We build DC power shelves for telecom sites and need the hot-plug rectifier module that fills them: single-phase mains in, 48 V DC out. Technicians will swap it with the shelf live.

Heights are from the bottom of the 2U space.

1. Volume and cost: 40,000 a year, at a factory cost of 65 euros or less.
2. Power: four modules share a load of 2,000 W. Three must carry it when one fails.
3. Output: 53.5 V to float a lead-acid battery, adjustable from 44 to 57 V by the shelf's controller over CAN.
4. Mains: 230 V, with full output at 207 V. A mains loss of 20 ms at 500 W must not reach the output.
5. Socket: takes an upright card edge, 1.6 mm thick and 53.3 mm long, centred 5.9 mm from the case's right side and 50.65 mm up. Its body is 9.5 x 58 mm and enters the case by 12 mm. Contacts carry 5 A of mains and 17 A of DC.
6. Bay: 88.9 mm high, modules at 43.5 mm pitch. The guides take a case 42.5 mm wide and 250 mm deep. The cabinet door leaves 22 mm in front of it.
7. Cross rail: its face is 90 mm behind the case's front edge, and it fills the lowest 11.5 mm. An M3 nut sits on the centre line, 4.3 mm up, starting 2.2 mm behind that face.
8. Entry: a module entering 1 mm low must ride up onto a lip 30 mm wide.
9. Heat: other equipment closes both sides, top and bottom. Inlet air reaches 35 °C. At most 90 W of heat; outside under 70 °C.
10. Insulation: 3 kV mains to output, 1.5 kV mains to earth; creepage 5 mm and 2.5 mm.
11. Handling: one hand and one screwdriver, from the front; 1.2 kg at most. Locked, it withstands an 80 N pull. Power, warning and alarm show in front.
12. Shop: we assemble and test power electronics. Regular suppliers cast, machine, press, extrude, mould and finish parts, and distributors supply components.

**Design reasoning**

**What 2,000 W and a 5 A contact ask for**

Three modules carrying 2,000 W give 667 W each. I rate the module at 800 W, which leaves room for uneven sharing and battery charging. At 48 V that is 16.7 A, 2% inside the 17 A contacts, which the current limit's tolerance must not exceed. Below 48 V the current is held there, so 44 V still gives 44 x 16.7 = 735 W.

At 91% efficiency and 207 V, the input is 800 / 0.91 / 207 = 4.2 A before power factor. That needs a sine-shaped input current, so a boost stage feeds a 390 V bus. A half bridge and a resonant transformer follow. With 22 turns to 6, half the bus gives 195 / 3.67 = 53 V, close to the float voltage.

At 500 W out the bus supplies about 540 W, or 10.8 J in 20 ms. Two 220 µF capacitors then fall from 390 to about 320 V. One alone would fall to about 232 V and ask far more boost from the resonant stage, so there are two.

**Diodes or synchronous switches**

Two output diodes lose 7 W each and the diode that blocks the battery loses 13 W. Synchronous MOSFETs would save much of this, but they add drivers and control. The loss at 91% is 800 / 0.91 - 800 = 79 W. Resistors that bleed the bus add 3 W, and the sum of 82 W is inside the 90 W allowed if the 91% holds. The cost aim therefore decides for diodes.

**A board on edge, and a fan in front**

The socket wants an upright card edge. A board lying on the floor would have about 10,000 mm² and need a second, upright card to carry 17 A to the socket. A board standing along the right side has about 17,000 mm² and forms the card edge itself. It leaves 35 mm for parts between its face and the left side.

Air can only pass from front to rear. The socket's port leaves about 30 mm of the rear wall's width, too little for a 40 mm fan, so the fan sits in front and blows inward. Carrying 82 W at 15 K rise takes 82 / (1.15 x 1005 x 0.015) = 4.7 l/s. The fan gives 7 l/s in free air. Sixty rear vents open about 1,340 mm², so the air leaves at 3.5 m/s.

Mains and the 390 V stages run along the board's bottom, the output along its top, with room for a 5 mm barrier between. Two extruded 6063 heat sinks stand on the board with their fins along the stream. The primary has seven fins 19 mm long. The secondary has five of 30 mm, which reach over the mains filter and clear its chokes by 3.5 mm.

**Walls thin enough for the fan**

A cast or extruded case with 1.5 mm walls leaves 42.5 - 3 = 39.5 mm inside, less than the fan. Steel sheet of 0.8 mm leaves 40.9 mm. Sheet of 1.2 mm would just pass the fan, but the case has about 63,000 mm² of sheet. The extra 0.4 mm would add 0.2 kg and bring the module to 1.28 kg, over the limit.

The case is two pieces of galvanised steel. The chassis forms the right side, top, stepped floor and rear wall. The cover forms the left side and the wall that closes the step. At 40,000 a year both come from progressive dies, which ask for one thickness, a 0.8 mm inside radius and reliefs at the ends of bends. Tabs along the top seam and six keys in the rear floor's upturned edge locate the cover, so five screws suffice.

**Holding 80 N at a rail 90 mm back**

The nut's place calls for a long screw from the handle to the rail. Its 4.5 mm shank ends in a shoulder, followed by an M3 thread that reaches 5 mm into the nut. Tightened to 0.3 N m, it clamps with about 0.3 / (0.2 x 0.003) = 500 N.

The obvious seat for the shoulder is the cover's step wall. That wall hangs from its left bend, 19.7 mm from the screw, on a section 9.2 mm high. At 80 N it would see 80 x 19.7 / (9.2 x 0.8² / 6) = 1,600 MPa. So the pull goes into the chassis floor instead. The floor's end turns up as a ramp that rises 1.7 mm, which also serves the entry lip. The ramp's middle, 10.4 mm wide, continues upright as an eye against the step wall. The shoulder clamps eye and wall together to the rail.

Undone, the screw moves 5.5 mm forward, until a retaining ring meets the bezel. Its point is then 0.5 mm clear of the nut, and its head lies 0.3 mm inside the handle's front.

**A front that is grille, handle and lamp window**

The bezel is one injection moulding in PC-ABS V0. Four lugs in windows of the side sheets hold it, and the closed cover traps them. The handle pulls below the lower pair, so those two take about 42 N each. Tension and bending in their 1.25 x 13 mm arms come to about 14 MPa, against roughly 50 MPa for the material.

A clear PC light pipe brings three board lamps forward. A silver-painted PC-ABS face is taped into a recess of the bezel.

**Keeping mains in its place**

Both sinks are earthed through their foot screws. The primary sink's device face starts 7 mm above the board. From the nearest MOSFET lead, the path along the package to the sink is 2.3 + 0.6 = 2.9 mm. Carried straight down, the sink would be 2.3 mm away, under the limit.

The output and blocking diodes have live tabs, so a 0.3 mm silicone pad lies under them. Polycarbonate film, 0.4 mm thick, lines both case halves. Soldered leads stand 1.4 mm behind the board, 2.5 mm from the film. The earth finger must be the longest on the card edge, so that earth makes first. Plugged in live, the empty bulk capacitors would also draw a surge: a precharge resistor and relay must be added.

**Bought parts**

Fan, semiconductors, wound parts, capacitors, resistors, fuses, standoffs, spacers, retaining ring and standard screws are catalogue items or made to order by component suppliers.

**Order of assembly**

1. Clinch five standoffs into the chassis and stick in its liner.
2. Screw the power devices to the sinks. Set parts and sinks on the board, screw the sinks' feet, solder, then fix the heavy parts with silicone.
3. Slide the board in from the front and move it right onto the standoffs. Fix it with two screws and three spacers.
4. Fit light pipe, fan and face to the bezel. Plug in the fan, set this front sideways into the chassis and pass the lock screw through it.
5. Draw the lock screw forward. Bring in the lined cover slightly to the rear, so that its wall passes the eye, then draw it forward and press it home. Drive three screws into the spacers and two into the sinks. Push the lock screw home and fit its retaining ring from below.

**Check against the brief**

1. Cost: not costed; the parts must be priced against the 65 euros before release. Diodes, two die-made case pieces and catalogue parts serve it.
2. Power: rated 800 W against 667 W; to be tested.
3. Output range and CAN control: to be tested.
4. Full output at 207 V and the 20 ms loss: to be tested.
5. Socket: met. The card edge is 1.6 x 53.3 mm, centred 5.9 mm from the right side and 50.65 mm up, and the port clears the socket by at least 1 mm. Rated currents, 4.2 and 16.7 A, are within the contacts' 5 and 17 A; to be tested.
6. Bay: width, depth and projection met. The case is 42.5 x 250 mm, the front 43 mm wide at 43.5 mm pitch, and the handle projects 19 of the 22 mm. Height is met only at nominal size: the front fills all 88.9 mm and the case's top reaches the same height, so both must be drawn smaller by their tolerance.
7. Cross rail: met. The rear floor is at 12.7 mm, over the rail's 11.5 mm, and the screw at 4.3 mm.
8. Entry: met, with a 34 mm wide ramp. The step wall ahead of it ends 1.3 mm above the floor's underside, against 1 mm.
9. Heat: to be tested. Without the bleed resistors, listed component losses and the fan make 78 of the 79 W, which leaves little for copper and capacitors; these must be summed, and past 90 W a MOSFET must replace the blocking diode. With the resistors' 3 W, 8 W remain to the limit. The cover is estimated at 60 to 65 °C.
10. Insulation: parts are placed for both creepages; the board's copper is not drawn and must keep them, and voltages are to be tested.
11. Handling: mass not shown yet: drawn parts make 1.08 kg, and the small board parts that are not drawn must be weighed against the 0.12 kg left; one screw frees the module. The 80 N pull is to be tested: the eye's two 2.8 mm legs are estimated at 190 MPa, and this steel grade has no guaranteed yield strength, so one that has, such as S250GD, must replace it. Lamp visibility is to be tested.

I accept three more costs. The eye's blank leaves a 12.8 x 4.1 mm opening in the rear floor, over the rail. The secondary sink's gaps, 3 mm wide and 30 mm deep, need a die made for heat sinks. A fan change means taking off the ring, cover, lock screw and front on the bench.

That last one is also a shock risk: a module just pulled can still hold 0.5 x 440 µF x 390² = 33 J in its bulk capacitors. Two 100 kΩ resistors below the boost choke therefore bleed them, at 390² / 100,000 = 1.5 W each. Together they bring the bus to 60 V in 50 kΩ x 440 µF x ln(390 / 60) = 41 s, or 49 s with capacitors 20% over their value. Should one resistor fail, the other needs up to 99 s, so the service sheet must ask for a wait of two minutes before the cover's screws are undone. Before release, a pulled module must still show, at a shielded test point yet to be added, that the voltage is safe before the cover can be off.

design.py (build123d, millimetres) builds the pieces and their assembly, and ends with product, the parts list, where each made piece names the folder of its shop programs. Part 1 of 2:

FILE: design.py
"""Hot-plug 48 V, 800 W telecom rectifier module. x is across, y runs back from the case's front edge, z is up."""
import math

from build123d import *


# Case
WIDTH, HEIGHT, DEPTH = 42.5, 88.9, 250
FLOOR, REAR_FLOOR, STEP = 0.5, 12.7, 90
SHEET, BEND_R, RELIEF, LINER = 0.8, 0.8, 1, 0.4
SIDE, TURN = WIDTH / 2, BEND_R + SHEET
INNER = SIDE - SHEET
FLOOR_GAP = 1.2
REAR_START = STEP - SHEET + FLOOR_GAP
RAMP_Y, RAMP, RAMP_ANGLE, RAMP_WIDTH = 85, 3, 30, 34  # the front floor's end is turned up, to ride onto the shelf
EYE, EYE_LEG, EYE_WINDOW = 10.4, 3.6, 2.1  # the ramp's middle goes on upright against the step's wall, and seats the lock screw
EYE_Z = FLOOR + TURN + RAMP * math.sin(math.radians(RAMP_ANGLE))  # where its bend ends
EYE_NOTCH = [FLOOR - REAR_FLOOR + side * (EYE / 2 + FLOOR_GAP) for side in (-1, 1)], (REAR_START, 94.5)  # in the blank, the eye reaches into the rear floor
LIP, KEY, KEY_OFFSET = 6.5, (8, 1.5, 0.7), 19  # the rear floor's lip lies on the cover, and two bridges key into each of its slots
NOTCHES = [28 + 52.5 * i for i in range(5)]  # front ends of the seam's notches
NOTCH, NOTCH_Z, TAB_START, TAB, TAB_Z = 8.5, 84.5, 1.2, 5.3, 85
FLANGE, FLANGE_ANGLE = 4.5, 97  # the cover's, under the top and on the front floor, bent past square to lead in
FLANGE_START, EAR, EAR_GAP = 4.5, 4, 5.5
FLOOR_RUN = (6.5, RAMP_Y - RELIEF / 2)
FLANGE_RUNS = list(zip([FLANGE_START, NOTCHES[0] + NOTCH + EAR + EAR_GAP] + [y + NOTCH for y in NOTCHES[1:-1]], NOTCHES))
STEP_CORNER = 2
STEP_WALL_X, STEP_WALL_Z = (-15, 20), 1.8
WINDOW, WINDOW_Y = (1.7, 13.5), 2.6
WINDOWS = [(WINDOW_Y, 10.5), (WINDOW_Y, 77)]  # (y, z)
SLOTS = [(118 + 52 * i, 16.2) for i in range(3)]
SLOT = (50, 1.8)
KEYS = [(y + side * KEY_OFFSET, z) for y, z in SLOTS for side in (-1, 1)]
REAR_WALL_Z, REAR_WALL_END = (REAR_FLOOR + TURN + RELIEF, HEIGHT - TURN - RELIEF), -19.5
REAR_FLANGE, REAR_FLANGE_Z = 1.6, (20.5, 82)  # the cover's, behind the rear grille
VENT, VENT_PITCH, VENT_COUNT, VENT_X = (4.6, 4.9), (5.5, 5.8), (5, 12), -4.9
PORT_X, PORT_Y, PORT_Z = 9.5, 237, (20, 81.3)  # takes the shelf's card-edge socket, 9.5 x 58, with 1 of play all round
SPACERS = [(26.5, 81.5), (23, 10), (219, 48.5)]  # (y, z)
SINK_SCREWS = [(74, 54.5), (148, 56)]
BOARD_SCREWS = [(231, 20), (231, 80.5)]
LIP_NOTCH = [(at - 3.5, at + 3.5) for at in BOARD_SCREWS[0]]  # passes the lower screw and its driver
M3, PITCH, M3_CLEAR, M3_MOUTH, PAN_HEAD, SCREW_HEAD, COUNTERSUNK_HOLE = 3, 0.5, 3.2, 3.6, 5.6, 5, 4
STANDOFF_D, STANDOFF, WASHER_D, WASHER = 4.2, 5, 6.2, 0.8

# Bezel, face and light pipe
FRONT_WIDTH, CROWN, BOW_R, CORNER, DRAFT, WALL = 43, -7, 115, 0.5, 1, 1.5
FACE, FACE_BACK, FACE_Z, GLUE, SEAM = 1.2, -1.2, (11, 86), 0.05, 0.2
SEAT = CROWN + FACE + GLUE
HOLLOW_WIDTH, HOLLOW_Z = 38.2, (2.3, 87.2)
HANDLE_CROWN, HANDLE_BOTTOM, HANDLE_TOP, HANDLE_CORNER = -19, 0.8, 9.7, 2
GRIP_X, GRIP_Z, GRIP_FRONT, GRIP_SLANT, GRIP_R = 13.5, 6.8, -14.5, 0.8, 2
ARM, LUG_LEAD, LUG_PLAY, PLAY = 1.25, 0.4, 0.25, 0.1
ARM_X, LUG_Y = INNER - PLAY, (WINDOW_Y - WINDOW[0] / 2, WINDOW_Y + WINDOW[0] / 2 - LUG_PLAY)
LUG_SPANS = [(z - WINDOW[1] / 2 + LUG_PLAY, z + WINDOW[1] / 2 - LUG_PLAY) for _, z in WINDOWS]
FAN_Z, GRILLE_R, RIM, THROAT_Y = 65.5, 19, 1, (-4.5, -3)
DOME_R, DOME_CROWN, RIB, RIB_DEPTH, RIB_OFFSET, RIB_BEND = 37, -11, 1.2, 2.8, 3.1, 6.5
RINGS = [(6.2, -10.5), (14.5, -7.2)]  # (radius, y of its front)
LAMP_X, LAMP_D, COLLAR_Y, PIPE_D, PIPE_TIP = -9, 3.5, -6.4, 2.2, -6.5
LAMPS = [24.7 - 5.08 * i for i in range(3)]  # alarm, warning, power
LAMP_Y, PIPE_SEAT, CHANNEL, CHANNEL_DEPTH, PIPE_GAP = 7, -3.5, 3.8, 3, 1.5  # from the board's lamps to the face
LOCK_Z, LOCK_BORE, LOCK_BOSS = 4.3, 6.6, 8.6

# Lock screw: ISO metric M3, 5 deep into the nut behind the shelf's rail at 0.3 N m. Its shoulder clamps the floor's eye and the step's wall to that rail,
# and its head stays clear of the plastic. Undone, it is captive by a DIN 6799 ring, and its point stays in the wall
LOCK_D, LOCK_SHANK, LOCK_THREAD, LOCK_POINT, LOCK_HEAD, LOCK_HEAD_H, LOCK_TRAVEL = 4.5, 99.2, 8.8, 0.8, 6.2, 2.4, 5.5
LOCK_Y, LOCK_LENGTH = STEP - 2 * SHEET - LOCK_SHANK, LOCK_SHANK + LOCK_THREAD
LOCK_SEAT, LOCK_STOP = LOCK_Y + 0.5, -7.5  # the bezel's web between head and clip
LOCK_HOLE, STEP_HOLE, GUIDE_Y, GUIDE, GUIDE_H = 4.8, 3.3, 74, 12, 4  # two lips in the floor guide its far end
DRIVE_SLOT, CLIP_D, CLIP_OUTER, CLIP, GROOVE, CLIP_ROOM = 0.8, 3.2, 7, 0.6, 0.65, 7.8
GROOVE_Z = LOCK_Y - LOCK_STOP - LOCK_TRAVEL

# Fan: standard 40 mm frame, holes on a 32 square
FAN, FAN_DEPTH, FAN_Y, FAN_HOLES, FAN_HOLE, FAN_BORE, HUB = 40, 20, LUG_Y[1], 32, 3.5, 38, 22
FAN_SCREWS = [(s * FAN_HOLES / 2, FAN_Z - s * FAN_HOLES / 2) for s in (1, -1)]  # (x, z)
FAN_SCREW, WELL, PILOT_HOLE, FAN_BOSS, DUCT = 22, (6, 4), 2.4, 7, 1.1  # screws from behind, sunk in the frame

# Board: its own x is the module's y, its own y the module's -z
BOARD, ROOM, LEAD, LEAD_PLAY = 1.6, 35, 3, 0.3
BOARD_X = ROOM - INNER  # the parts' side
BOARD_Y, BOARD_Z, BOARD_REAR_Z, BOARD_STEP, FAN_NOTCH = (4.5, 237), (5.5, 86.5), 15.5, 87.5, (23.8, 44.5)
EDGE_Y, EDGE_Z = 248, (24, 77.3)
PORT_KEY_Z, PORT_KEY, EDGE_LEAD = 48.1, 2, 1.5

# Heat sinks and their parts
SPINE, SINK_H, FOOT, FIN, FIN_PITCH, FIN_TOP, PAD = 6, ROOM - LINER, 13.5, 1, 4, 33, 0.3  # the liner lies between the sinks and the cover
RECESS = 7  # the earthed primary sink is set back below its devices, for 2.5 of creepage from their leads
DEVICE_HOLE, TAP_DEPTH, PAD_LENGTH, PAD_Z = 19, 8, 56, (3, 29)
SINKS = {  # middle y, turn, length, set-back of the foot, count and length of the fins, its cover screw, foot screws and devices along its own x
    "primary": dict(y=64.5, turn=0, length=73, back=2, fins=(7, 19), screw=SINK_SCREWS[0], feet=(-24, 24), devices={"D1": -24.5, "Q1": -6.5, "D2": 6, "Q2": 18.5, "Q3": 31}),
    "secondary": dict(y=177, turn=180, length=66, back=0, fins=(5, 30), screw=SINK_SCREWS[1], feet=(-21, 11), devices={"D3": 23, "D4": 5, "D5": -13})}
PACKAGES = {  # width, thickness, height, hole below the top, thickness at the hole
    "GBU": (22, 3.5, 18.5, 4, 3.5), "TO-220F": (10.2, 4.7, 15.9, 3.3, 2.6), "TO-247": (15.9, 5, 21, 6.2, 5)}
LEADS = {  # diameter, and places from pin 1 on
    "bridge": (1.2, [(7.62 - 5.08 * i, 2) for i in range(4)]),
    "mosfet": (0.8, [(2.54, 2.7), (0, 6.4), (-2.54, 2.7)]),
    "boost diode": (0.8, [(2.54, 2.7), (-2.54, 2.7)]),
    "output diode": (1.4, [(5.45, 2.6), (-5.45, 2.6)]),
    "transformer": (1.8, [(-9, 15.25), (9, 15.25), (10, -15.25), (0, -15.25), (-10, -15.25)]),
    "gate transformer": (0.6, [(x, y) for y in (-7, 2, 7) for x in (-1.27, 1.27)]),
    "current transformer": (1, [(-7, 2), (-7, -2), (7, 1.27), (7, -1.27)]),
    "flyback": (0.6, [(10.16, -5.08), (10.16, -10.16), (-10.16, 0), (-10.16, -10.16)]),
    "fuse": (0.8, [(0, 0), (7.5, 0)]),
    "thermistor": (0.4, [(-1.25, 0), (1.25, 0)]),
    "bleed resistor": (0.8, [(-10, 0), (10, 0)]),
    "boost choke": (1.2, [(0, 6.5), (0, -6.5)]),
    "resonant choke": (1.2, [(0, 3.8), (0, -3.8)]),
    "filter choke": (1, [(6, -7.5), (-6, -7.5), (-6, 7.5), (6, 7.5)]),
    "bulk capacitor": (1.7, [(-5, 0), (5, 0)]),
    "output capacitor": (0.6, [(0, 2.5), (0, -2.5)]),
    "fan connector": (0.5, [(2 * i - 3, 0) for i in range(4)])}
LARGE_PARTS = {  # kind, y, z, turn
    "T1": ("transformer", 126.5, 62, 0), "T2": ("gate transformer", 106, 54.5, 0), "T3": ("current transformer", 151.5, 45.5, 0),
    "A1": ("flyback", 23.9, 29.8, 0), "F1": ("fuse", 226.3, 35.8, 0), "F2": ("fuse", 226.3, 27.4, 0),
    "RT1": ("thermistor", 79, 61, 0), "RT2": ("thermistor", 203.5, 60.5, 0),
    "R1": ("bleed resistor", 53, 11.5, 0), "R2": ("bleed resistor", 53, 20, 0),
    "L1": ("filter choke", 189.5, 27, 0), "L2": ("filter choke", 158.5, 27.9, 0),
    "L3": ("boost choke", 53, 33.8, 0), "L4": ("resonant choke", 127.8, 33, 90),
    "C6": ("bulk capacitor", 81.8, 30.4, 0), "C7": ("bulk capacitor", 107.8, 30.4, 0),
    **{f"C{9 + i}": ("output capacitor", y, 77.5, 0) for i, y in enumerate((151, 164.5, 178, 208.5))},
    "J2": ("fan connector", 38, 80, 180)}
DEVICE_PACKAGES = {"bridge": "GBU", "mosfet": "TO-220F", "boost diode": "TO-220F", "output diode": "TO-247"}
DEVICE_KINDS = {"D1": "bridge", "Q1": "mosfet", "Q2": "mosfet", "Q3": "mosfet", "D2": "boost diode", "D3": "output diode", "D4": "output diode", "D5": "output diode"}

ON_FLOOR = (Align.CENTER, Align.CENTER, Align.MIN)
BOARD_PLANE = Plane((BOARD_X, 0, 0), x_dir=(0, 1, 0), z_dir=(-1, 0, 0))


def on_board(y, z, turn=0):
    """A place on the parts' side, in the board's own axes."""
    return Location((y, -z, 0), turn)


def sink_place(sink):
    """The middle of the foot of the face that carries the devices."""
    return on_board(sink["y"], sink["screw"][1], sink["turn"]) * Pos(0, SPINE / 2)


PLACES = {ref: (kind, on_board(*at)) for ref, (kind, *at) in LARGE_PARTS.items()}
PLACES |= {ref: (DEVICE_KINDS[ref], sink_place(sink) * Pos(x, PAD * (name == "secondary"))) for name, sink in SINKS.items() for ref, x in sink["devices"].items()}
FEET = [sink_place(sink) * Pos(x, -sink["back"] - SPINE / 2) for sink in SINKS.values() for x in sink["feet"]]


def across(y):
    """The plane (x, z) at y; its normal points forward."""
    return Plane.XZ.offset(-y)


def block(x, y, z, mode=Mode.ADD):
    """A box between three pairs of limits."""
    with Locations((min(x), min(y), min(z))):
        Box(*(abs(b - a) for a, b in (x, y, z)), align=Align.MIN, mode=mode)


def folded(*corners):
    """The section of a bent sheet, through the corners of its middle line."""
    with BuildSketch(mode=Mode.PRIVATE) as section:
        with BuildLine():
            FilletPolyline(*corners, radius=BEND_R + SHEET / 2)
        trace(line_width=SHEET)
    return section.sketch


def bent(start, way, angle, leg):
    """The section of a tab whose bend begins at start and turns from that way, anticlockwise by the angle."""
    setback, way = (BEND_R + SHEET / 2) * math.tan(math.radians(abs(angle)) / 2), Vector(way)
    corner = Vector(start) + way * setback
    return folded(Vector(start) - way * RELIEF, corner, corner + way.rotate(Axis.Z, angle) * (setback + leg))


def bridge(start):
    """A key's outline in (x, y), from this face of the lip outward."""
    length, _, rise = KEY
    return Polygon((start, -length / 2), (start, length / 2), (start - rise, length / 2 - rise), (start - rise, rise - length / 2), align=None, mode=Mode.PRIVATE)


def make_chassis():
    """Top, right side and stepped floor."""
    wall, top, lip, floor = SIDE - SHEET / 2, HEIGHT - SHEET / 2, SHEET / 2 - INNER, FLOOR + SHEET / 2
    low, high = REAR_WALL_Z
    with BuildPart() as chassis:
        with BuildSketch(across(0)):
            add(folded((wall, low), (wall, top), (-SIDE, top)))
        extrude(amount=-DEPTH)
        # Front floor, with the ramp at its end and the lock screw's eye and guide
        with BuildSketch(across(0)):
            add(folded((wall, low), (wall, floor), (-SIDE, floor)))
        extrude(amount=-RAMP_Y)
        block((INNER, SIDE), (RAMP_Y, STEP - SHEET), (FLOOR + TURN + RELIEF, low))
        radius, slope = BEND_R + SHEET / 2, Vector(1, 0).rotate(Axis.Z, RAMP_ANGLE)
        tip = Vector(RAMP_Y + radius * slope.Y, floor + radius * (1 - slope.X)) + slope * RAMP
        for section, width in ((bent((RAMP_Y, floor), (1, 0), RAMP_ANGLE, RAMP), RAMP_WIDTH), (bent(tip, slope, 90 - RAMP_ANGLE, EYE_LEG), EYE)):
            with BuildSketch(Plane.YZ):
                add(section)
            extrude(amount=width / 2, both=True)
        edge, square = tip - slope * EYE_WINDOW, slope.rotate(Axis.Z, 90)
        with BuildSketch(Plane.YZ):
            Polygon(edge - square, (STEP, FLOOR), (STEP, EYE_Z), (tip.X, EYE_Z), edge + square, align=None)
        extrude(amount=LOCK_HOLE / 2, both=True, mode=Mode.SUBTRACT)
        with BuildSketch(across(STEP - SHEET)):
            SlotCenterToCenter(2 * LOCK_Z, STEP_HOLE, rotation=90)
        extrude(amount=2 * SHEET, mode=Mode.SUBTRACT)
        for side in (1, -1):
            inside, ends = side * LOCK_HOLE / 2, (GUIDE_Y - GUIDE / 2, GUIDE_Y + GUIDE / 2)
            block((inside, inside + side * (SHEET + GUIDE_H)), ends, (FLOOR, FLOOR + SHEET), Mode.SUBTRACT)
            block((inside, inside + side * SHEET), ends, (FLOOR, FLOOR + SHEET + GUIDE_H))
        # Rear floor, with its lip and keys
        with BuildSketch(across(REAR_START)):
            add(folded((wall, low), (wall, REAR_FLOOR + SHEET / 2), (lip, REAR_FLOOR + SHEET / 2), (lip, REAR_FLOOR + LIP)))
        extrude(amount=REAR_START - DEPTH)
        block(*EYE_NOTCH, (REAR_FLOOR, REAR_FLOOR + SHEET), Mode.SUBTRACT)
        for face, mode in ((-INNER, Mode.ADD), (SHEET - INNER, Mode.SUBTRACT)):
            with BuildSketch(*[Plane((0, y, z)) for y, z in KEYS]):
                add(bridge(face))
            extrude(amount=KEY[1] / 2, both=True, mode=mode)
        block((-INNER, SHEET - INNER), *LIP_NOTCH, Mode.SUBTRACT)
        for y in NOTCHES:  # seam tabs
            block((-SIDE, TURN + RELIEF - SIDE), (y, y + NOTCH), (TAB_Z, HEIGHT), Mode.SUBTRACT)
            with BuildSketch(across(y + TAB_START)):
                add(folded((0, top), (-wall, top), (-wall, TAB_Z)))
            extrude(amount=-TAB)
        # Rear grille and socket port
        block((INNER, SIDE), (DEPTH - TURN - RELIEF, DEPTH), (low - RELIEF, high + RELIEF), Mode.SUBTRACT)
        with BuildSketch(Plane.XY.offset(low)):
            add(folded((wall, DEPTH / 2), (wall, DEPTH - SHEET / 2), (REAR_WALL_END, DEPTH - SHEET / 2)))
        extrude(amount=high - low)
        block((PORT_X, SIDE), (PORT_Y, DEPTH), PORT_Z, Mode.SUBTRACT)
        with BuildSketch(across(DEPTH)):
            with Locations((VENT_X, (low + high) / 2)), GridLocations(*VENT_PITCH, *VENT_COUNT):
                RectangleRounded(*VENT, SHEET / 2)
        extrude(amount=SHEET, mode=Mode.SUBTRACT)
        with BuildSketch(Plane.YZ.offset(INNER)):
            with Locations(WINDOWS):
                Rectangle(*WINDOW)
            with Locations(SPACERS + BOARD_SCREWS):
                Circle(STANDOFF_D / 2)
            with Locations((REAR_START - FLOOR_GAP / 2, low)):
                Circle(FLOOR_GAP / 2)
        extrude(amount=SHEET, mode=Mode.SUBTRACT)
    return chassis.part


def cover_outline():
    """The flat side of the cover in (y, z), up to where its bends begin."""
    top, bend, step = HEIGHT - SHEET, HEIGHT - SHEET - TURN, STEP - TURN
    ear = NOTCHES[0] + NOTCH
    with BuildSketch(mode=Mode.PRIVATE) as side:
        Polygon((0, FLOOR), (step, FLOOR), (step, REAR_FLOOR), (DEPTH, REAR_FLOOR), (DEPTH, NOTCH_Z), (NOTCHES[-1], NOTCH_Z), (NOTCHES[-1], bend), (0, bend), align=None)
        fillet(side.vertices().group_by(Axis.Y)[0].sort_by(Axis.X)[-1], STEP_CORNER)
        for y, length in ((0, FLANGE_START - RELIEF), (ear, EAR)):  # ears that stay straight
            with Locations((y, bend)):
                Rectangle(length, top - bend - PLAY, align=Align.MIN)
        cuts = [(y, NOTCH_Z, NOTCH, TURN + FLANGE) for y in NOTCHES[:-1]]
        cuts += [(0, FLOOR, RAMP_Y, SHEET + PLAY), (FLOOR_RUN[0], FLOOR, FLOOR_RUN[1] - FLOOR_RUN[0], SHEET + TURN)]
        cuts += [(y, FLOOR, RELIEF, SHEET + TURN + RELIEF / 2) for y in (FLOOR_RUN[0] - RELIEF, FLOOR_RUN[1])]
        cuts += [(FLANGE_START - RELIEF, bend - RELIEF / 2, RELIEF, TURN), (ear + EAR, bend - RELIEF / 2, EAR_GAP, TURN), (step - RELIEF, REAR_FLOOR - RELIEF, RELIEF, RELIEF)]
        cuts += [(DEPTH - SHEET - TURN - RELIEF, REAR_FLANGE_Z[0] - RELIEF, FLANGE, REAR_FLANGE_Z[1] - REAR_FLANGE_Z[0] + 2 * RELIEF)]
        for y, z, *size in cuts:
            with Locations((y, z)):
                Rectangle(*size, align=Align.MIN, mode=Mode.SUBTRACT)
        with Locations(WINDOWS):
            Rectangle(*WINDOW, mode=Mode.SUBTRACT)
        with Locations(SLOTS):
            Rectangle(*SLOT, mode=Mode.SUBTRACT)
    return side.sketch


def make_cover():
    """The left side."""
    wall, back, foot = SHEET / 2 - SIDE, STEP - SHEET / 2, FLOOR + STEP_CORNER
    with BuildPart() as cover:
        with BuildSketch(Plane.YZ.offset(-SIDE)):
            add(cover_outline())
        extrude(amount=SHEET)
        for z, up, runs in ((HEIGHT - SHEET - TURN, 1, FLANGE_RUNS), (FLOOR + SHEET + TURN, -1, [FLOOR_RUN])):
            for start, end in runs:
                with BuildSketch(across(start)):
                    add(bent((wall, z), (0, up), -up * FLANGE_ANGLE, FLANGE))
                extrude(amount=start - end)
        with BuildSketch(Plane.XY.offset(REAR_FLANGE_Z[0])):
            add(bent((wall, DEPTH - SHEET - TURN), (0, 1), -FLANGE_ANGLE, REAR_FLANGE))
        extrude(amount=REAR_FLANGE_Z[1] - REAR_FLANGE_Z[0])
        # The wall that closes the step
        with BuildSketch(Plane.XY.offset(foot)):
            add(folded((wall, STEP - FLANGE), (wall, back), (STEP_WALL_X[1], back)))
        extrude(amount=REAR_FLOOR - RELIEF - foot)
        block(STEP_WALL_X, (STEP - SHEET, STEP), (STEP_WALL_Z, foot))
        with Locations(across(STEP)), Locations((0, LOCK_Z)):
            Hole(STEP_HOLE / 2, SHEET)
        with Locations([Location((-SIDE, y, z), (0, -90, 0)) for y, z in SPACERS + SINK_SCREWS]):
            CounterSinkHole(COUNTERSUNK_HOLE / 2, SCREW_HEAD / 2, SHEET, counter_sink_angle=90)
    return cover.part


def bowed(width, z, crown, back=0, radius=BOW_R, corner=CORNER):
    """A drafted block from y = back to a bowed front, with its two upright corners rounded."""
    with BuildPart(mode=Mode.PRIVATE) as body:
        with BuildSketch(across(back)):
            with Locations((0, sum(z) / 2)):
                Rectangle(width, z[1] - z[0])
        extrude(amount=back - crown + 1, taper=DRAFT)
        with Locations((0, crown + radius)):
            Cylinder(radius, 4 * HEIGHT, mode=Mode.INTERSECT)
        fillet(body.edges().filter_by(lambda e: abs(e.tangent_at().Z) > 0.9).sort_by(Axis.Y)[:2], corner)
    return body.part


def dome(crown):
    """All that lies behind the grille's dome when its crown is at this y."""
    return Pos(0, crown + DOME_R, FAN_Z) * Sphere(DOME_R, mode=Mode.PRIVATE)

def grille():
    """Four V-shaped ribs and two rings, with rounded fronts."""
    apex, reach = RIB_OFFSET * math.sqrt(2), GRILLE_R
    with BuildPart(mode=Mode.PRIVATE) as rib:
        with BuildSketch(across(0)):
            with BuildLine():
                FilletPolyline((-reach, FAN_Z + apex + reach), (0, FAN_Z + apex), (reach, FAN_Z + apex + reach), radius=RIB_BEND)
            trace(line_width=RIB)
        extrude(amount=-DOME_CROWN)
        add(dome(DOME_CROWN), mode=Mode.INTERSECT)
        fillet(rib.faces().filter_by(GeomType.SPHERE).edges().filter_by(lambda e: e.length > 2 * RIB), RIB / 3)
    axis = Axis((0, 0, FAN_Z), (0, 1, 0))
    with BuildPart(mode=Mode.PRIVATE) as ribs:
        with BuildSketch(Plane.XY.offset(FAN_Z)) as rings:
            for radius, front in RINGS:
                with Locations((radius, front)):
                    RectangleRounded(RIB, -front, RIB * 0.4, align=(Align.CENTER, Align.MIN))
        revolve(axis=axis)
        add([rib.part.rotate(axis, 90 * i) for i in range(4)])
        add(dome(DOME_CROWN + RIB_DEPTH), mode=Mode.SUBTRACT)
        with Locations(across(0)), Locations((0, FAN_Z)):
            Cylinder(GRILLE_R - RIM / 2, -2 * DOME_CROWN, mode=Mode.INTERSECT)
    return ribs.part


def grip():
    """The finger hollow at the handle's right side."""
    out = FRONT_WIDTH
    with BuildPart(mode=Mode.PRIVATE) as hollow:
        with BuildSketch(Plane.XY.offset(GRIP_Z - 1)) as plan:
            Polygon((GRIP_X, 0), (GRIP_X, GRIP_FRONT), (out, GRIP_FRONT - GRIP_SLANT * (out - GRIP_X) / (SIDE - GRIP_X)), (out, 0), align=None)
            with Locations((0, CROWN + BOW_R)):
                Circle(BOW_R, mode=Mode.SUBTRACT)
            fillet(plan.vertices().group_by(Axis.X)[0], GRIP_R)
        extrude(amount=HANDLE_TOP - GRIP_Z + 1)
        split(bisect_by=Plane(Location((SIDE, 0, GRIP_Z), (0, DRAFT, 0))))
    return hollow.part


def hollows():
    """Panel and handle are cored from behind"""
    handle = ((HOLLOW_WIDTH, GRIP_Z - WALL), (2 * (GRIP_X - WALL), HANDLE_TOP - WALL))
    return [bowed(HOLLOW_WIDTH, HOLLOW_Z, SEAT + WALL)] + [bowed(width, (HOLLOW_Z[0], top), HANDLE_CROWN + WALL) for width, top in handle]


def clip_room():
    """Open below, for the lock screw's clip"""
    with BuildPart(mode=Mode.PRIVATE) as room:
        with BuildSketch(across(0)):
            SlotCenterToCenter(2 * LOCK_Z, CLIP_ROOM, rotation=90)
        extrude(amount=-LOCK_STOP, taper=DRAFT)
    return room.part


def make_bezel():
    """Frame, grille and handle in one moulding."""
    with BuildPart() as bezel:
        add(bowed(FRONT_WIDTH, (HANDLE_BOTTOM, HANDLE_TOP), HANDLE_CROWN, corner=HANDLE_CORNER))
        with BuildSketch(across(0)):
            with Locations((0, GRIP_Z)):
                Rectangle(FRONT_WIDTH, HEIGHT - GRIP_Z, align=(Align.CENTER, Align.MIN))
        extrude(amount=-FACE_BACK, taper=DRAFT)
        add(bowed(FRONT_WIDTH, (0, FACE_Z[0] - SEAM), CROWN))
        add(bowed(FRONT_WIDTH, (FACE_Z[1] + SEAM, HEIGHT), CROWN))
        add(bowed(FRONT_WIDTH - 2 * (FACE + GLUE), (FACE_Z[0] - 1, FACE_Z[1] + 1), SEAT, radius=BOW_R - FACE - GLUE))
        add([grip(), grip().mirror(Plane.YZ)], mode=Mode.SUBTRACT)
        add(hollows(), mode=Mode.SUBTRACT)
        # Tunnel for the lock screw
        with BuildSketch(across(HANDLE_CROWN + 1)):
            with Locations((0, (HANDLE_BOTTOM + HANDLE_TOP) / 2)):
                Rectangle(CLIP_ROOM + 2 * WALL, HANDLE_TOP - HANDLE_BOTTOM - WALL)
        extrude(amount=HANDLE_CROWN + 1, taper=DRAFT)
        with BuildPart():
            with BuildSketch(across(LOCK_STOP)):
                with Locations((0, LOCK_Z)):
                    Circle(LOCK_BOSS / 2)
            extrude(amount=LOCK_STOP - HANDLE_CROWN, taper=DRAFT / 2)
            add(bowed(FRONT_WIDTH, (-HEIGHT, HEIGHT), HANDLE_CROWN), mode=Mode.INTERSECT)
        with BuildSketch(across(LOCK_SEAT)):
            with Locations((0, LOCK_Z)):
                Circle(LOCK_BORE / 2)
        extrude(amount=LOCK_SEAT - HANDLE_CROWN, taper=-DRAFT / 2, mode=Mode.SUBTRACT)
        add(clip_room(), mode=Mode.SUBTRACT)
        # Duct, fan bosses and the light pipe's seat
        with BuildPart():
            with BuildSketch(across(FAN_Y)):
                with Locations((0, FAN_Z)):
                    Circle(FAN_BORE / 2 + DUCT)
                with Locations(FAN_SCREWS):
                    Circle(FAN_BOSS / 2)
            extrude(amount=FAN_Y - SEAT, taper=-DRAFT)
            with BuildSketch(across(PIPE_SEAT)):
                with Locations((LAMP_X, LAMPS[1])):
                    SlotCenterToCenter(LAMPS[0] - LAMPS[2], CHANNEL, rotation=90)
            extrude(amount=PIPE_SEAT - SEAT, taper=-DRAFT)
            with Locations((0, SEAT + WALL / 2 + BOW_R)):
                Cylinder(BOW_R, 4 * HEIGHT, mode=Mode.INTERSECT)
        # The lamps' collars and the grille's rim stand through the face
        with BuildSketch(across(COLLAR_Y)):
            with Locations([(LAMP_X, z) for z in LAMPS]):
                Circle(LAMP_D / 2)
        extrude(amount=-WALL)
        with BuildPart():
            with Locations(across(FACE_BACK)), Locations((0, FAN_Z)):
                Cylinder(GRILLE_R, -CROWN, align=ON_FLOOR)
            add(bowed(FRONT_WIDTH, FACE_Z, CROWN), mode=Mode.INTERSECT)
        with BuildSketch(Plane.XY.offset(FAN_Z)):
            throat = GRILLE_R - RIM
            Polygon((0, CROWN), (throat + PLAY, CROWN), *[(throat, y) for y in THROAT_Y], (FAN_BORE / 2, FAN_Y), (0, FAN_Y), align=None)
        revolve(axis=Axis((0, 0, FAN_Z), (0, 1, 0)), mode=Mode.SUBTRACT)
        add(grille())
        # Four lugs wedge into the windows of the side sheets and draw the bezel against the case
        heel, (front, back) = ARM_X - ARM, LUG_Y
        for low, high in LUG_SPANS:
            with BuildSketch(Plane.XY.offset(low)):
                Polygon((heel, 0), (ARM_X, 0), (ARM_X, front), (SIDE - LUG_LEAD, front), (SIDE, front + LUG_LEAD), (SIDE, back), (heel, back), align=None)
                mirror(about=Plane.YZ)
            extrude(amount=high - low)
        with BuildSketch(across(FAN_Y)):
            with Locations(FAN_SCREWS):
                Circle(PILOT_HOLE / 2)
        extrude(amount=FAN_Y - SEAT, mode=Mode.SUBTRACT)
        with BuildSketch(across(0)):
            with Locations([(LAMP_X, z) for z in LAMPS]):
                Circle(PIPE_D / 2)
            with Locations((0, LOCK_Z)):
                Circle(LOCK_HOLE / 2)
        extrude(amount=-LOCK_Y, mode=Mode.SUBTRACT)
    return bezel.part


def make_face():
    """A bowed shell on transfer tape in the bezel's recess."""
    with BuildPart() as face:
        add(bowed(FRONT_WIDTH, FACE_Z, CROWN, FACE_BACK))
        add(bowed(FRONT_WIDTH - 2 * FACE, (0, HEIGHT), CROWN + FACE, FACE_BACK, BOW_R - FACE), mode=Mode.SUBTRACT)
        with BuildSketch(across(0)):
            with Locations((0, FAN_Z)):
                Circle(GRILLE_R + SEAM)
            with Locations([(LAMP_X, z) for z in LAMPS]):
                Circle(LAMP_D / 2 + SEAM)
        extrude(amount=-CROWN, mode=Mode.SUBTRACT)
    return face.part


def make_light_pipe():
    """Three channels; each turns a board lamp's light forward at a 45 degree mirror."""
    front, back, foot, heel = LAMP_Y - CHANNEL_DEPTH / 2, LAMP_Y + CHANNEL_DEPTH / 2, BOARD_X - PIPE_GAP, LAMP_X - CHANNEL / 2
    with BuildPart() as pipe:
        for z in LAMPS:
            with BuildSketch(Plane.XY.offset(z)):
                Polygon((heel, front), (foot, front), (foot, back), (heel + CHANNEL_DEPTH - CORNER, back), (heel, front + CORNER), align=None)
            extrude(amount=CHANNEL / 2, both=True)
        with BuildSketch(across(front)):
            with Locations([(LAMP_X, z) for z in LAMPS]):
                Circle(CHANNEL / 2 - PLAY)
        extrude(amount=front - PIPE_SEAT, taper=2 * DRAFT)
        with BuildSketch(across(PIPE_SEAT)):
            with Locations([(LAMP_X, z) for z in LAMPS]):
                Circle(PIPE_D / 2 - PLAY)
        extrude(amount=PIPE_SEAT - PIPE_TIP)
        fillet(pipe.edges().group_by(Axis.Y)[0], PIPE_D / 3)
        block((0, CHANNEL), (front, LAMP_Y), (LAMPS[2], LAMPS[0]))  # web
    return pipe.part


def make_lock_screw():
    with BuildPart() as screw:
        Cylinder(LOCK_HEAD / 2, LOCK_HEAD_H, align=ON_FLOOR)
        fillet(screw.edges().sort_by(Axis.Z)[-1], 0.5)
        for d, top, bottom in ((LOCK_D, 0, GROOVE_Z), (CLIP_D, GROOVE_Z, GROOVE_Z - GROOVE), (LOCK_D, GROOVE_Z - GROOVE, -LOCK_SHANK), (M3, -LOCK_SHANK, -LOCK_LENGTH)):
            with Locations((0, 0, bottom)):
                Cylinder(d / 2, top - bottom, align=ON_FLOOR)
        chamfer(screw.edges().sort_by(Axis.Z)[0], LOCK_POINT)
        with Locations((0, 0, LOCK_HEAD_H)):
            Box(LOCK_HEAD, DRIVE_SLOT, LOCK_HEAD_H, mode=Mode.SUBTRACT)
    return screw.part


def liner(rear, back, holes):
    """Insulating film in the board's axes, clear of the seams; rear is its lower edge behind the step"""
    front, low, (fan_y, fan_z) = BOARD_Y[0], FLOOR + 3, FAN_NOTCH
    post_y, post_z = SPACERS[0][0] + 4, SPACERS[0][1] - 4
    corners = [(front, low), (BOARD_STEP, low), (BOARD_STEP, rear), (back, rear), (back, NOTCH_Z), (post_y, NOTCH_Z), (post_y, post_z), (fan_y, post_z), (fan_y, fan_z), (front, fan_z)]
    with BuildPart() as film:
        with BuildSketch() as outline:
            Polygon([(y, -z) for y, z in corners[::-1]], align=None)
            fillet(outline.vertices(), 1)
            for d, places in holes.items():
                with Locations([on_board(*at) for at in places]):
                    Circle(d / 2, mode=Mode.SUBTRACT)
        extrude(amount=LINER)
    return film.part


def make_chassis_liner():
    return liner(REAR_FLOOR + TURN, PORT_Y, {5: SPACERS[1:] + BOARD_SCREWS})


def make_cover_liner():
    return liner(REAR_FLOOR + LIP + 0.5, DEPTH - 3, {7: SPACERS[1:], COUNTERSUNK_HOLE: SINK_SCREWS})


def board_outline():
    (front, rear), (low, top), (fan_y, fan_z) = BOARD_Y, BOARD_Z, FAN_NOTCH
    corners = [(front, low), (BOARD_STEP, low), (BOARD_STEP, BOARD_REAR_Z), (rear, BOARD_REAR_Z), (rear, EDGE_Z[0]), (EDGE_Y, EDGE_Z[0]),
               (EDGE_Y, EDGE_Z[1]), (rear, EDGE_Z[1]), (rear, top), (fan_y, top), (fan_y, fan_z), (front, fan_z)]
    with BuildSketch(mode=Mode.PRIVATE) as outline:
        Polygon([(y, -z) for y, z in corners[::-1]], align=None)
        fillet(outline.vertices().filter_by(lambda corner: corner.X < EDGE_Y), 1)
        chamfer(outline.vertices().group_by(Axis.X)[-1], EDGE_LEAD)
        with Locations(on_board(EDGE_Y, PORT_KEY_Z)):  # key slot between mains and output
            SlotOverall(2 * (EDGE_Y - rear), PORT_KEY, mode=Mode.SUBTRACT)
    return outline.sketch


def make_board():
    with BuildPart() as board:
        with BuildSketch():
            add(board_outline())
            with Locations([on_board(*at) for at in SPACERS + BOARD_SCREWS] + FEET):
                Circle(M3_CLEAR / 2, mode=Mode.SUBTRACT)
            for kind, place in PLACES.values():
                with Locations(place), Locations(LEADS[kind][1]):
                    Circle((LEADS[kind][0] + LEAD_PLAY) / 2, mode=Mode.SUBTRACT)
        extrude(amount=BOARD)
    return board.part


def sink_section(sink):
    """The extruded section in (y, z): devices on y = 0, fins toward -y."""
    (count, length), corner = sink["fins"], (Align.MAX, Align.MIN)
    with BuildSketch(mode=Mode.PRIVATE) as section:
        with Locations((0, RECESS)):
            Rectangle(SPINE, SINK_H - RECESS, align=corner)
        with Locations((-sink["back"], 0)):
            Rectangle(SPINE, FOOT, align=corner)
        with Locations([(-SPINE - length / 2, FIN_TOP - FIN_PITCH * i) for i in range(count)]):
            Rectangle(length, FIN)
        fillet(section.vertices(), 0.45)
    return section.sketch


def sink_holes(sink):
    """(mouth, direction, depth) of each M3 hole."""
    top = (sink["screw"][0] - sink["y"]) * math.cos(math.radians(sink["turn"]))
    return ([((x, 0, DEVICE_HOLE), (0, -1, 0), SPINE + 2 * PITCH) for x in sink["devices"].values()] + [((top, -SPINE / 2, SINK_H), (0, 0, -1), TAP_DEPTH)]
            + [((x, -sink["back"] - SPINE / 2, 0), (0, 0, 1), TAP_DEPTH) for x in sink["feet"]])


def heat_sink(sink):
    with BuildPart() as body:
        with BuildSketch(Plane.YZ):
            add(sink_section(sink))
        extrude(amount=sink["length"] / 2, both=True)
        for mouth, way, depth in sink_holes(sink):
            with Locations(Plane(mouth, z_dir=-Vector(way))):
                CounterSinkHole(M3 / 2, M3_MOUTH / 2, depth, counter_sink_angle=90)
    return body.part


def make_primary_sink():
    return heat_sink(SINKS["primary"])


def make_secondary_sink():
    return heat_sink(SINKS["secondary"])


def make_thermal_pad():
    sink = SINKS["secondary"]
    with BuildPart() as pad:
        with BuildSketch():
            with Locations((sink["devices"]["D4"], sum(PAD_Z) / 2 - DEVICE_HOLE)):
                RectangleRounded(PAD_LENGTH, PAD_Z[1] - PAD_Z[0], 1)
            with Locations([(x, 0) for x in sink["devices"].values()]):
                Circle(M3_CLEAR / 2, mode=Mode.SUBTRACT)
        extrude(amount=PAD)
    return pad.part


# Bought parts


def leads(kind, top):
    d, pins = LEADS[kind]
    with Locations([(x, y, -LEAD) for x, y in pins]):
        Cylinder(d / 2, LEAD + top, align=ON_FLOOR)


def make_device(kind):
    width, thick, height, hole, tab = PACKAGES[DEVICE_PACKAGES[kind]]
    top, (d, pins) = DEVICE_HOLE + hole, LEADS[kind]
    with BuildPart() as device:
        block((-width / 2, width / 2), (0, tab), (top - height, top))
        block((-width / 2, width / 2), (0, thick), (top - height, DEVICE_HOLE - hole))
        with Locations(Location((0, 0, DEVICE_HOLE), (90, 0, 0))):
            Hole(M3_CLEAR / 2)
        leads(kind, top - height)
        for x, y in pins:
            block((x - d, x + d), (thick / 2, y + d), (top - height - d / 2, top - height))
    return device.part


def make_transformer():
    with BuildPart() as transformer:
        with Locations((0, 0, 3)):
            Box(32, 22, 30, align=ON_FLOOR)
        with Locations((0, 0, 7.5)):
            Box(27.5, 22, 21, align=ON_FLOOR, mode=Mode.SUBTRACT)
            Cylinder(13.3, 21, align=ON_FLOOR)
        with GridLocations(1, 28, 1, 2):
            Box(30, 6, 7, align=ON_FLOOR)
        leads("transformer", 0)
    return transformer.part


def make_potted(kind, *size):
    with BuildPart() as body:
        Box(*size, align=ON_FLOOR)
        leads(kind, 0)
    return body.part


def make_choke(kind, d, thick, upright=True):
    """A wound toroid on its base."""
    with BuildPart() as choke:
        with Locations(Location((0, 0, d / 2 + 1), (90, 0, 0)) if upright else Pos(0, 0, thick / 2 + 1)):
            Cylinder(d / 2, thick)
            Hole(d / 7)
        fillet(choke.edges().filter_by(GeomType.CIRCLE), d / 7)
        if upright:
            Box(d * 0.6, thick, 2, align=ON_FLOOR)
        else:
            Cylinder(d / 2, 2, align=ON_FLOOR)
        leads(kind, 0)
    return choke.part


def make_capacitor(kind, d, height):
    with BuildPart() as can:
        Cylinder(d / 2, height, align=ON_FLOOR)
        fillet(can.edges().filter_by(GeomType.CIRCLE), 0.8)
        leads(kind, 0)
    return can.part


def make_fuse():
    """A 5 x 20 cartridge that stands in its sleeve; the upper lead is bent back down."""
    d, (_, (pitch, _)) = LEADS["fuse"]
    with BuildPart() as fuse:
        Cylinder(2.9, 22, align=ON_FLOOR)
        leads("fuse", 24)
        block((-d, pitch + d), (-d, d), (23, 24))
    return fuse.part


def make_bleed_resistor():
    """Axial and lying; kinks in its leads hold the warm body clear of the board."""
    d, pins = LEADS["bleed resistor"]
    with BuildPart() as resistor:
        with Locations(Location((0, 0, 6), (0, 90, 0))):
            Cylinder(2.6, 16)
        leads("bleed resistor", 6)
        block((pins[0][0] - d, pins[1][0] + d), (-d, d), (5.5, 6.5))
        for x, _ in pins:
            block((x - d, x + d), (-d, d), (0, 1))
    return resistor.part


def make_fan_frame():
    """The air goes toward -z from the inlet at z = 0."""
    with BuildPart() as frame:
        with BuildSketch():
            RectangleRounded(FAN, FAN, 3)
            Circle(FAN_BORE / 2, mode=Mode.SUBTRACT)
            with GridLocations(FAN_HOLES, FAN_HOLES, 2, 2):
                Circle(FAN_HOLE / 2, mode=Mode.SUBTRACT)
        extrude(amount=-FAN_DEPTH)
        with BuildSketch(Plane.XY.offset(-FAN_DEPTH)):
            Circle(HUB / 2)
            for turn in (45, -45):
                Rectangle(FAN, 1.5, rotation=turn)
            Circle(1.53, mode=Mode.SUBTRACT)
        extrude(amount=3)
        with Locations((0, 0, -FAN_DEPTH)), GridLocations(FAN_HOLES, FAN_HOLES, 2, 2):
            Cylinder(WELL[0] / 2, WELL[1], align=ON_FLOOR, mode=Mode.SUBTRACT)
    return frame.part


def make_fan_rotor():
    with BuildPart() as rotor:
        with Locations((0, 0, -9)), PolarLocations(HUB / 2 + 3.5, 7):
            Box(11, 16, 0.9, rotation=(50, 0, 0))
        Cylinder(FAN_BORE / 2 - 0.5, 2 * FAN_DEPTH, mode=Mode.INTERSECT)
        with Locations((0, 0, 3.3 - FAN_DEPTH)):
            Cylinder(HUB / 2, FAN_DEPTH - 3.6, align=ON_FLOOR)
        fillet(rotor.edges().sort_by(Axis.Z)[-1], 1.5)
        with PolarLocations(5.5, 6, 10):
            Hole(1.3, 0.9)
        with Locations((0, 0, -FAN_DEPTH)):
            Cylinder(1.5, FAN_DEPTH, align=ON_FLOOR)
    return rotor.part


def make_screw(d, length, head, height=0):
    """Cross-recessed: a pan head of that height, or else countersunk."""
    with BuildPart() as screw:
        if height:
            Cylinder(head / 2, height, align=ON_FLOOR)
            fillet(screw.edges().sort_by(Axis.Z)[-1], height / 2)
        else:
            with Locations((0, 0, (d - head) / 2)):
                Cone(d / 2, head / 2, (head - d) / 2, align=ON_FLOOR)
        with Locations((0, 0, -length)):
            Cylinder(d / 2, length, align=ON_FLOOR)
        with BuildSketch(Plane.XZ) as wing:
            Polygon((-1.5, height), (-0.5, height - 1.6), (0.5, height - 1.6), (1.5, height), align=None)
        slot = extrude(amount=0.35, both=True, mode=Mode.SUBTRACT)
        add(slot, rotation=(0, 0, 90), mode=Mode.SUBTRACT)
    return screw.part


def make_washer_screw(length):
    """An M3 pan head on its captive washer, pressed flat."""
    with BuildPart() as screw:
        Cylinder(WASHER_D / 2, WASHER, align=ON_FLOOR)
        with Locations((0, 0, WASHER)):
            add(make_screw(M3, length, PAN_HEAD, 2.4))
    return screw.part


def make_standoff():
    with BuildPart() as standoff:
        Cylinder(STANDOFF_D / 2, STANDOFF, align=ON_FLOOR)
        Hole(M3 / 2)
    return standoff.part


def make_spacer():
    with BuildPart() as spacer:
        with BuildSketch():
            RegularPolygon(2.5, 6, major_radius=False, rotation=30)
        extrude(amount=ROOM)
        with Locations((0, 0, -6)):
            Cylinder(M3 / 2, 6, align=ON_FLOOR)
        with Locations((0, 0, ROOM)):
            CounterSinkHole(M3 / 2, M3_MOUTH / 2, TAP_DEPTH, counter_sink_angle=90)
    return spacer.part


def make_clip():
    with BuildPart() as clip:
        with BuildSketch():
            Circle(CLIP_OUTER / 2)
            Circle(CLIP_D / 2, mode=Mode.SUBTRACT)
            Polygon((-1.35, 0), (1.35, 0), (1.6, CLIP_OUTER / 2), (-1.6, CLIP_OUTER / 2), align=None, mode=Mode.SUBTRACT)
        extrude(amount=CLIP)
    return clip.part


if __name__ == "__main__":
    top = BOARD_PLANE.location
    at = {ref: top * place for ref, (_, place) in PLACES.items()}
    under = Pos(0, 0, -BOARD) * Rot(180, 0, 0)
    fan, lock = Location((0, FAN_Y, FAN_Z), (90, 0, 0)), Location((0, LOCK_Y, LOCK_Z), (90, 0, 0))
    clamp = lambda ref: at[ref] * Location((0, PACKAGES[DEVICE_PACKAGES[DEVICE_KINDS[ref]]][-1], DEVICE_HOLE), (-90, 0, 0))
    standoff, spacer, cover_screw, fan_screw = make_standoff(), make_spacer(), make_screw(M3, 6, SCREW_HEAD), make_screw(M3, FAN_SCREW, PAN_HEAD, 2.4)
    screw6, screw8, screw12 = (make_washer_screw(length) for length in (6, 8, 12))
    mosfet, diode, fuse, thermistor = make_device("mosfet"), make_device("output diode"), make_fuse(), make_potted("thermistor", 4, 3, 6)
    bleeder = make_bleed_resistor()

    filter_choke, bulk, smoothing = make_choke("filter choke", 21, 12, False), make_capacitor("bulk capacitor", 25, 30), make_capacitor("output capacitor", 12.5, 30)

    assembly = Compound(children=[
        Location() * make_chassis(),  # Chassis-1
        Location() * make_cover(),  # Cover-1
        Location() * make_bezel(),  # Bezel-1
        Location() * make_face(),  # Face-1
        Location() * make_light_pipe(),  # Light pipe-1
        lock * make_lock_screw(),  # Lock screw-1
        lock * Pos(0, 0, GROOVE_Z - CLIP) * make_clip(),  # Lock clip-1
        fan * make_fan_frame(),  # Fan frame-1
        fan * make_fan_rotor(),  # Fan rotor-1
        *[Location((x, FAN_Y + FAN_DEPTH - WELL[1], z), (-90, 0, 0)) * fan_screw for x, z in FAN_SCREWS],  # Fan screw
        top * Pos(0, 0, BOARD_X - INNER) * make_chassis_liner(),  # Chassis liner-1
        top * Pos(0, 0, ROOM - LINER) * make_cover_liner(),  # Cover liner-1
        *[top * on_board(*p) * Pos(0, 0, -BOARD - STANDOFF) * standoff for p in SPACERS + BOARD_SCREWS],  # Standoff
        top * Pos(0, 0, -BOARD) * make_board(),  # Board-1
        *[top * on_board(*p) * spacer for p in SPACERS],  # Spacer
        *[top * on_board(*p) * screw6 for p in BOARD_SCREWS],  # Board screw
        *[top * on_board(*p) * Pos(0, 0, ROOM + SHEET) * cover_screw for p in SPACERS + SINK_SCREWS],  # Cover screw
        top * sink_place(SINKS["primary"]) * make_primary_sink(),  # Primary sink-1
        top * sink_place(SINKS["secondary"]) * make_secondary_sink(),  # Secondary sink-1
        top * sink_place(SINKS["secondary"]) * Location((0, PAD, DEVICE_HOLE), (90, 0, 0)) * make_thermal_pad(),  # Thermal pad-1
        *[top * place * under * screw8 for place in FEET],  # Sink screw
        *[clamp(ref) * screw8 for ref in SINKS["primary"]["devices"]],  # Primary screw
        *[clamp(ref) * screw12 for ref in SINKS["secondary"]["devices"]],  # Secondary screw
        at["D1"] * make_device("bridge"),  # Bridge rectifier-1
        *[at[ref] * mosfet for ref in ("Q1", "Q2", "Q3")],  # MOSFET
        at["D2"] * make_device("boost diode"),  # Boost diode-1
        *[at[ref] * diode for ref in ("D3", "D4")],  # Output diode
        at["D5"] * diode,  # Blocking diode-1
        at["T1"] * make_transformer(),  # Transformer-1
        at["T2"] * make_potted("gate transformer", 7, 17, 13),  # Gate transformer-1
        at["T3"] * make_potted("current transformer", 17, 8, 12),  # Current transformer-1
        at["A1"] * make_potted("flyback", 25.4, 25.4, 17.6),  # Auxiliary supply-1
        *[at[ref] * fuse for ref in ("F1", "F2")],  # Mains fuse
        *[at[ref] * thermistor for ref in ("RT1", "RT2")],  # Thermistor
        *[at[ref] * bleeder for ref in ("R1", "R2")],  # Bleed resistor
        *[at[ref] * filter_choke for ref in ("L1", "L2")],  # Filter choke
        at["L3"] * make_choke("boost choke", 30, 15.5),  # Boost choke-1
        at["L4"] * make_choke("resonant choke", 22, 11),  # Resonant choke-1
        *[at[ref] * bulk for ref in ("C6", "C7")],  # Bulk capacitor
        *[at[ref] * smoothing for ref in ("C9", "C10", "C11", "C12")],  # Output capacitor
        at["J2"] * make_potted("fan connector", 10, 4.5, 8),  # Fan connector-1
    ])

    def copies(name, count):
        return [f"{name}-{i + 1}" for i in range(count)]

    def made(name, material, finish, **more):
        return {name: {"folder": name.lower().replace(" ", "_"), "material": material, "finish": finish, **more}}

    def bought(name, what, finish, grams, *threads):
        return {name: {"bought": what, "finish": finish, "grams": grams, "threads": list(threads)}}

    def thread(male, start, end, pitch=PITCH):
        return {"male": male, "d": M3, "pitch": pitch, "from": [0, 0, start], "to": [0, 0, end]}

    def washer_screw(name, length, washer="spring"):
        return bought(name, f"pan head screw M3 x {length}, cross recess, with captive {washer} washer", "zinc steel", round(0.6 + 0.04 * length, 1), thread(True, 0, WASHER - length))

    def put(names, way, travel):
        return {"put": names if isinstance(names, list) else [names], "from": way, "travel": travel}

    def tapped(sink):
        return [{"male": False, "d": M3, "pitch": PITCH, "from": mouth, "to": Vector(mouth) + Vector(way) * depth} for mouth, way, depth in sink_holes(sink)]

    LEFT, RIGHT, FRONT, BACK, DOWN, UP = [-1, 0, 0], [1, 0, 0], [0, -1, 0], [0, 1, 0], [0, 0, -1], [0, 0, 1]
    FAN_NAME = "fan 40 x 40 x 20 12 V 2.8 W 14.8 CFM 318 Pa, ball bearings, PWM and tacho, counterbored holes"
    primary = ["Bridge rectifier-1", "Boost diode-1", *copies("MOSFET", 3)]
    secondary = [*copies("Output diode", 2), "Blocking diode-1"]
    heavy = ["Transformer-1", "Boost choke-1", "Resonant choke-1", *copies("Filter choke", 2), *copies("Bulk capacitor", 2), *copies("Output capacitor", 4)]
    loose = [*heavy, "Gate transformer-1", "Current transformer-1", "Auxiliary supply-1", *copies("Mains fuse", 2), *copies("Thermistor", 2), *copies("Bleed resistor", 2), "Fan connector-1"]
    connector_y, connector_z = LARGE_PARTS["J2"][1:3]
    undone = -360 * LOCK_TRAVEL / PITCH
    product = {
        "name": "48 V 800 W telecom rectifier module", "yearly": 40000, "part_of": "2U power shelf", "stands": False, "mounted": ["Chassis-1"],
        "pieces": {
            **made("Chassis", "galvanised steel DX51D", "zinc steel"),
            **made("Cover", "galvanised steel DX51D", "zinc steel"),
            **made("Bezel", "PC-ABS V0", "black plastic"),
            **made("Face", "PC-ABS V0", "silver paint", inside="black plastic"),
            **made("Light pipe", "PC", "clear"),
            **made("Lock screw", "cold-heading steel C10C", "zinc steel"),
            **made("Chassis liner", "PC V0", "black plastic"),
            **made("Cover liner", "PC V0", "black plastic"),
            **made("Board", "FR4", "green"),
            **made("Primary sink", "aluminium 6063-T6", "aluminium"),
            **made("Secondary sink", "aluminium 6063-T6", "aluminium"),
            **made("Thermal pad", "silicone", "grey rubber"),  # filled to conduct heat, on glass cloth
            "Lock clip": {"bought": f"DIN6799 {CLIP_D}"},
            **washer_screw("Board screw", 6, "toothed"),
            **washer_screw("Sink screw", 8, "toothed"),  # they bond the sinks to the board's earth pads
            **washer_screw("Primary screw", 8),
            **washer_screw("Secondary screw", 12),
            **bought("Cover screw", "countersunk screw M3 x 6, small head 5, cross recess, serrated under the head", "zinc steel", 0.4, thread(True, -1, -6)),
            **bought("Fan screw", f"thread-forming screw for plastics 3 x {FAN_SCREW}, pan head, cross recess", "zinc steel", 1.2, thread(True, -1, -FAN_SCREW, pitch=-1.3)),
            **bought("Standoff", "self-clinching standoff for thin sheet M3 x 5", "zinc steel", 0.3, thread(False, STANDOFF, 0)),
            **bought("Spacer", "hexagon spacer M3 x 35, male-female, with locking patch", "zinc steel", 5.8, thread(True, 0, -6), thread(False, ROOM, ROOM - TAP_DEPTH)),
            **bought("Fan frame", FAN_NAME, "black plastic", 22),
            **bought("Fan rotor", FAN_NAME, "black plastic", 13),
            **bought("Fan connector", "4-way header 2 mm with the fan's plug", "white plastic", 0.5),  # the plug is on the fan's lead and goes in with the front
            **bought("Bridge rectifier", "bridge rectifier GBU8K 800 V 8 A, 7 W", "black plastic", 4),
            **bought("MOSFET", "MOSFET TO-220F 600 V 0.125 ohm, 6 W", "black plastic", 2),
            **bought("Boost diode", "SiC diode TO-220F 650 V 8 A, 4 W", "black plastic", 2),
            **bought("Output diode", "ultrafast diode TO-247 200 V 30 A, 7 W", "black plastic", 6),
            **bought("Blocking diode", "diode TO-247 200 V 30 A, 13 W", "black plastic", 6),
            **bought("Transformer", "ferrite transformer PQ32/30, 22:6:6 turns, gapped to 90 uH, 4 kV, 8 W", "dark grey plastic", 105),
            **bought("Gate transformer", "gate drive transformer 1:1:1, 4 kV", "black plastic", 3),
            **bought("Current transformer", "current sense transformer 1:100, 10 A, 4 kV", "black plastic", 4),
            **bought("Auxiliary supply", "flyback module 1 x 1 inch, 85 to 305 V in, 12 V 0.42 A out, 4 kV", "black plastic", 18),
            **bought("Mains fuse", "ceramic fuse 5 x 20, T8A H 300 V, breaks 1500 A, with leads and sleeve", "white plastic", 1.5),
            **bought("Thermistor", "NTC thermistor 10k, insulated, radial", "black plastic", 0.2),
            **bought("Bleed resistor", "metal film resistor 100 kohm, rated 3 W 500 V, axial, 1.5 W", "dark grey plastic", 1),
            **bought("Filter choke", "common-mode choke 2 x 2.2 mH 6 A, 1.5 W", "copper", 16),
            **bought("Boost choke", "toroid choke 400 uH 8 A, 5 W", "copper", 62),
            **bought("Resonant choke", "toroid choke 22 uH 6 A, 3 W", "copper", 18),
            **bought("Bulk capacitor", "electrolytic capacitor 220 uF 450 V, 25 x 30", "#4a2c24 plastic", 24),
            **bought("Output capacitor", "electrolytic capacitor 470 uF 63 V, 2.8 A ripple, 12.5 x 30", "#4a2c24 plastic", 5.5)},
        "bodies": {"case": ["Chassis-1"], "rotor": ["Fan rotor-1"], "screw": ["Lock screw-1", "Lock clip-1"]},
        "joins": [["Face-1", "Bezel-1", "glue"], ["Light pipe-1", "Bezel-1", "glue"], ["Chassis liner-1", "Chassis-1", "glue"], ["Cover liner-1", "Cover-1", "glue"],
                  *[[name, "Chassis-1", "press"] for name in copies("Standoff", 5)],  # clinched: the head sinks flush and drives the sheet into an undercut
                  *[[name, "Board-1", "solder"] for name in primary + secondary + loose],
                  ["Thermistor-1", "Primary sink-1", "glue"], ["Thermistor-2", "Secondary sink-1", "glue"],  # heat-conducting silicone
                  *[[name, "Board-1", "glue"] for name in heavy]],  # beads of silicone
        "joints": [{"name": "fan", "type": "hinge", "on": "case", "moves": "rotor", "at": [0, FAN_Y, FAN_Z], "axis": FRONT},
                   {"name": "lock", "type": "screw", "on": "case", "moves": "screw", "at": [0, LOCK_Y, LOCK_Z], "axis": BACK,
                    "pitch": PITCH, "range": [undone, 0], "hosted": True}],  # its nut is in the shelf's rail
        "stops": [{"joint": "lock", "at": 0, "between": ["Lock screw-1", "Chassis-1"]},
                  {"joint": "lock", "at": undone, "between": ["Lock clip-1", "Bezel-1"]}],
        # The fan's lead leaves its frame by a moulded clip, passes between fins and spacer, and has slack for plugging in
        "cables": [{"d": 1.1, "finish": f"{colour} plastic", "through": [["case", [1.3 * i - 18.5, FAN_Y + FAN_DEPTH, FAN_Z + 12.3], BACK], ["case", [BOARD_X - 8, connector_y - x, connector_z], RIGHT]]}
                   for i, (colour, (x, _)) in enumerate(zip(("black", "red", "yellow", "blue"), LEADS["fan connector"][1]))],
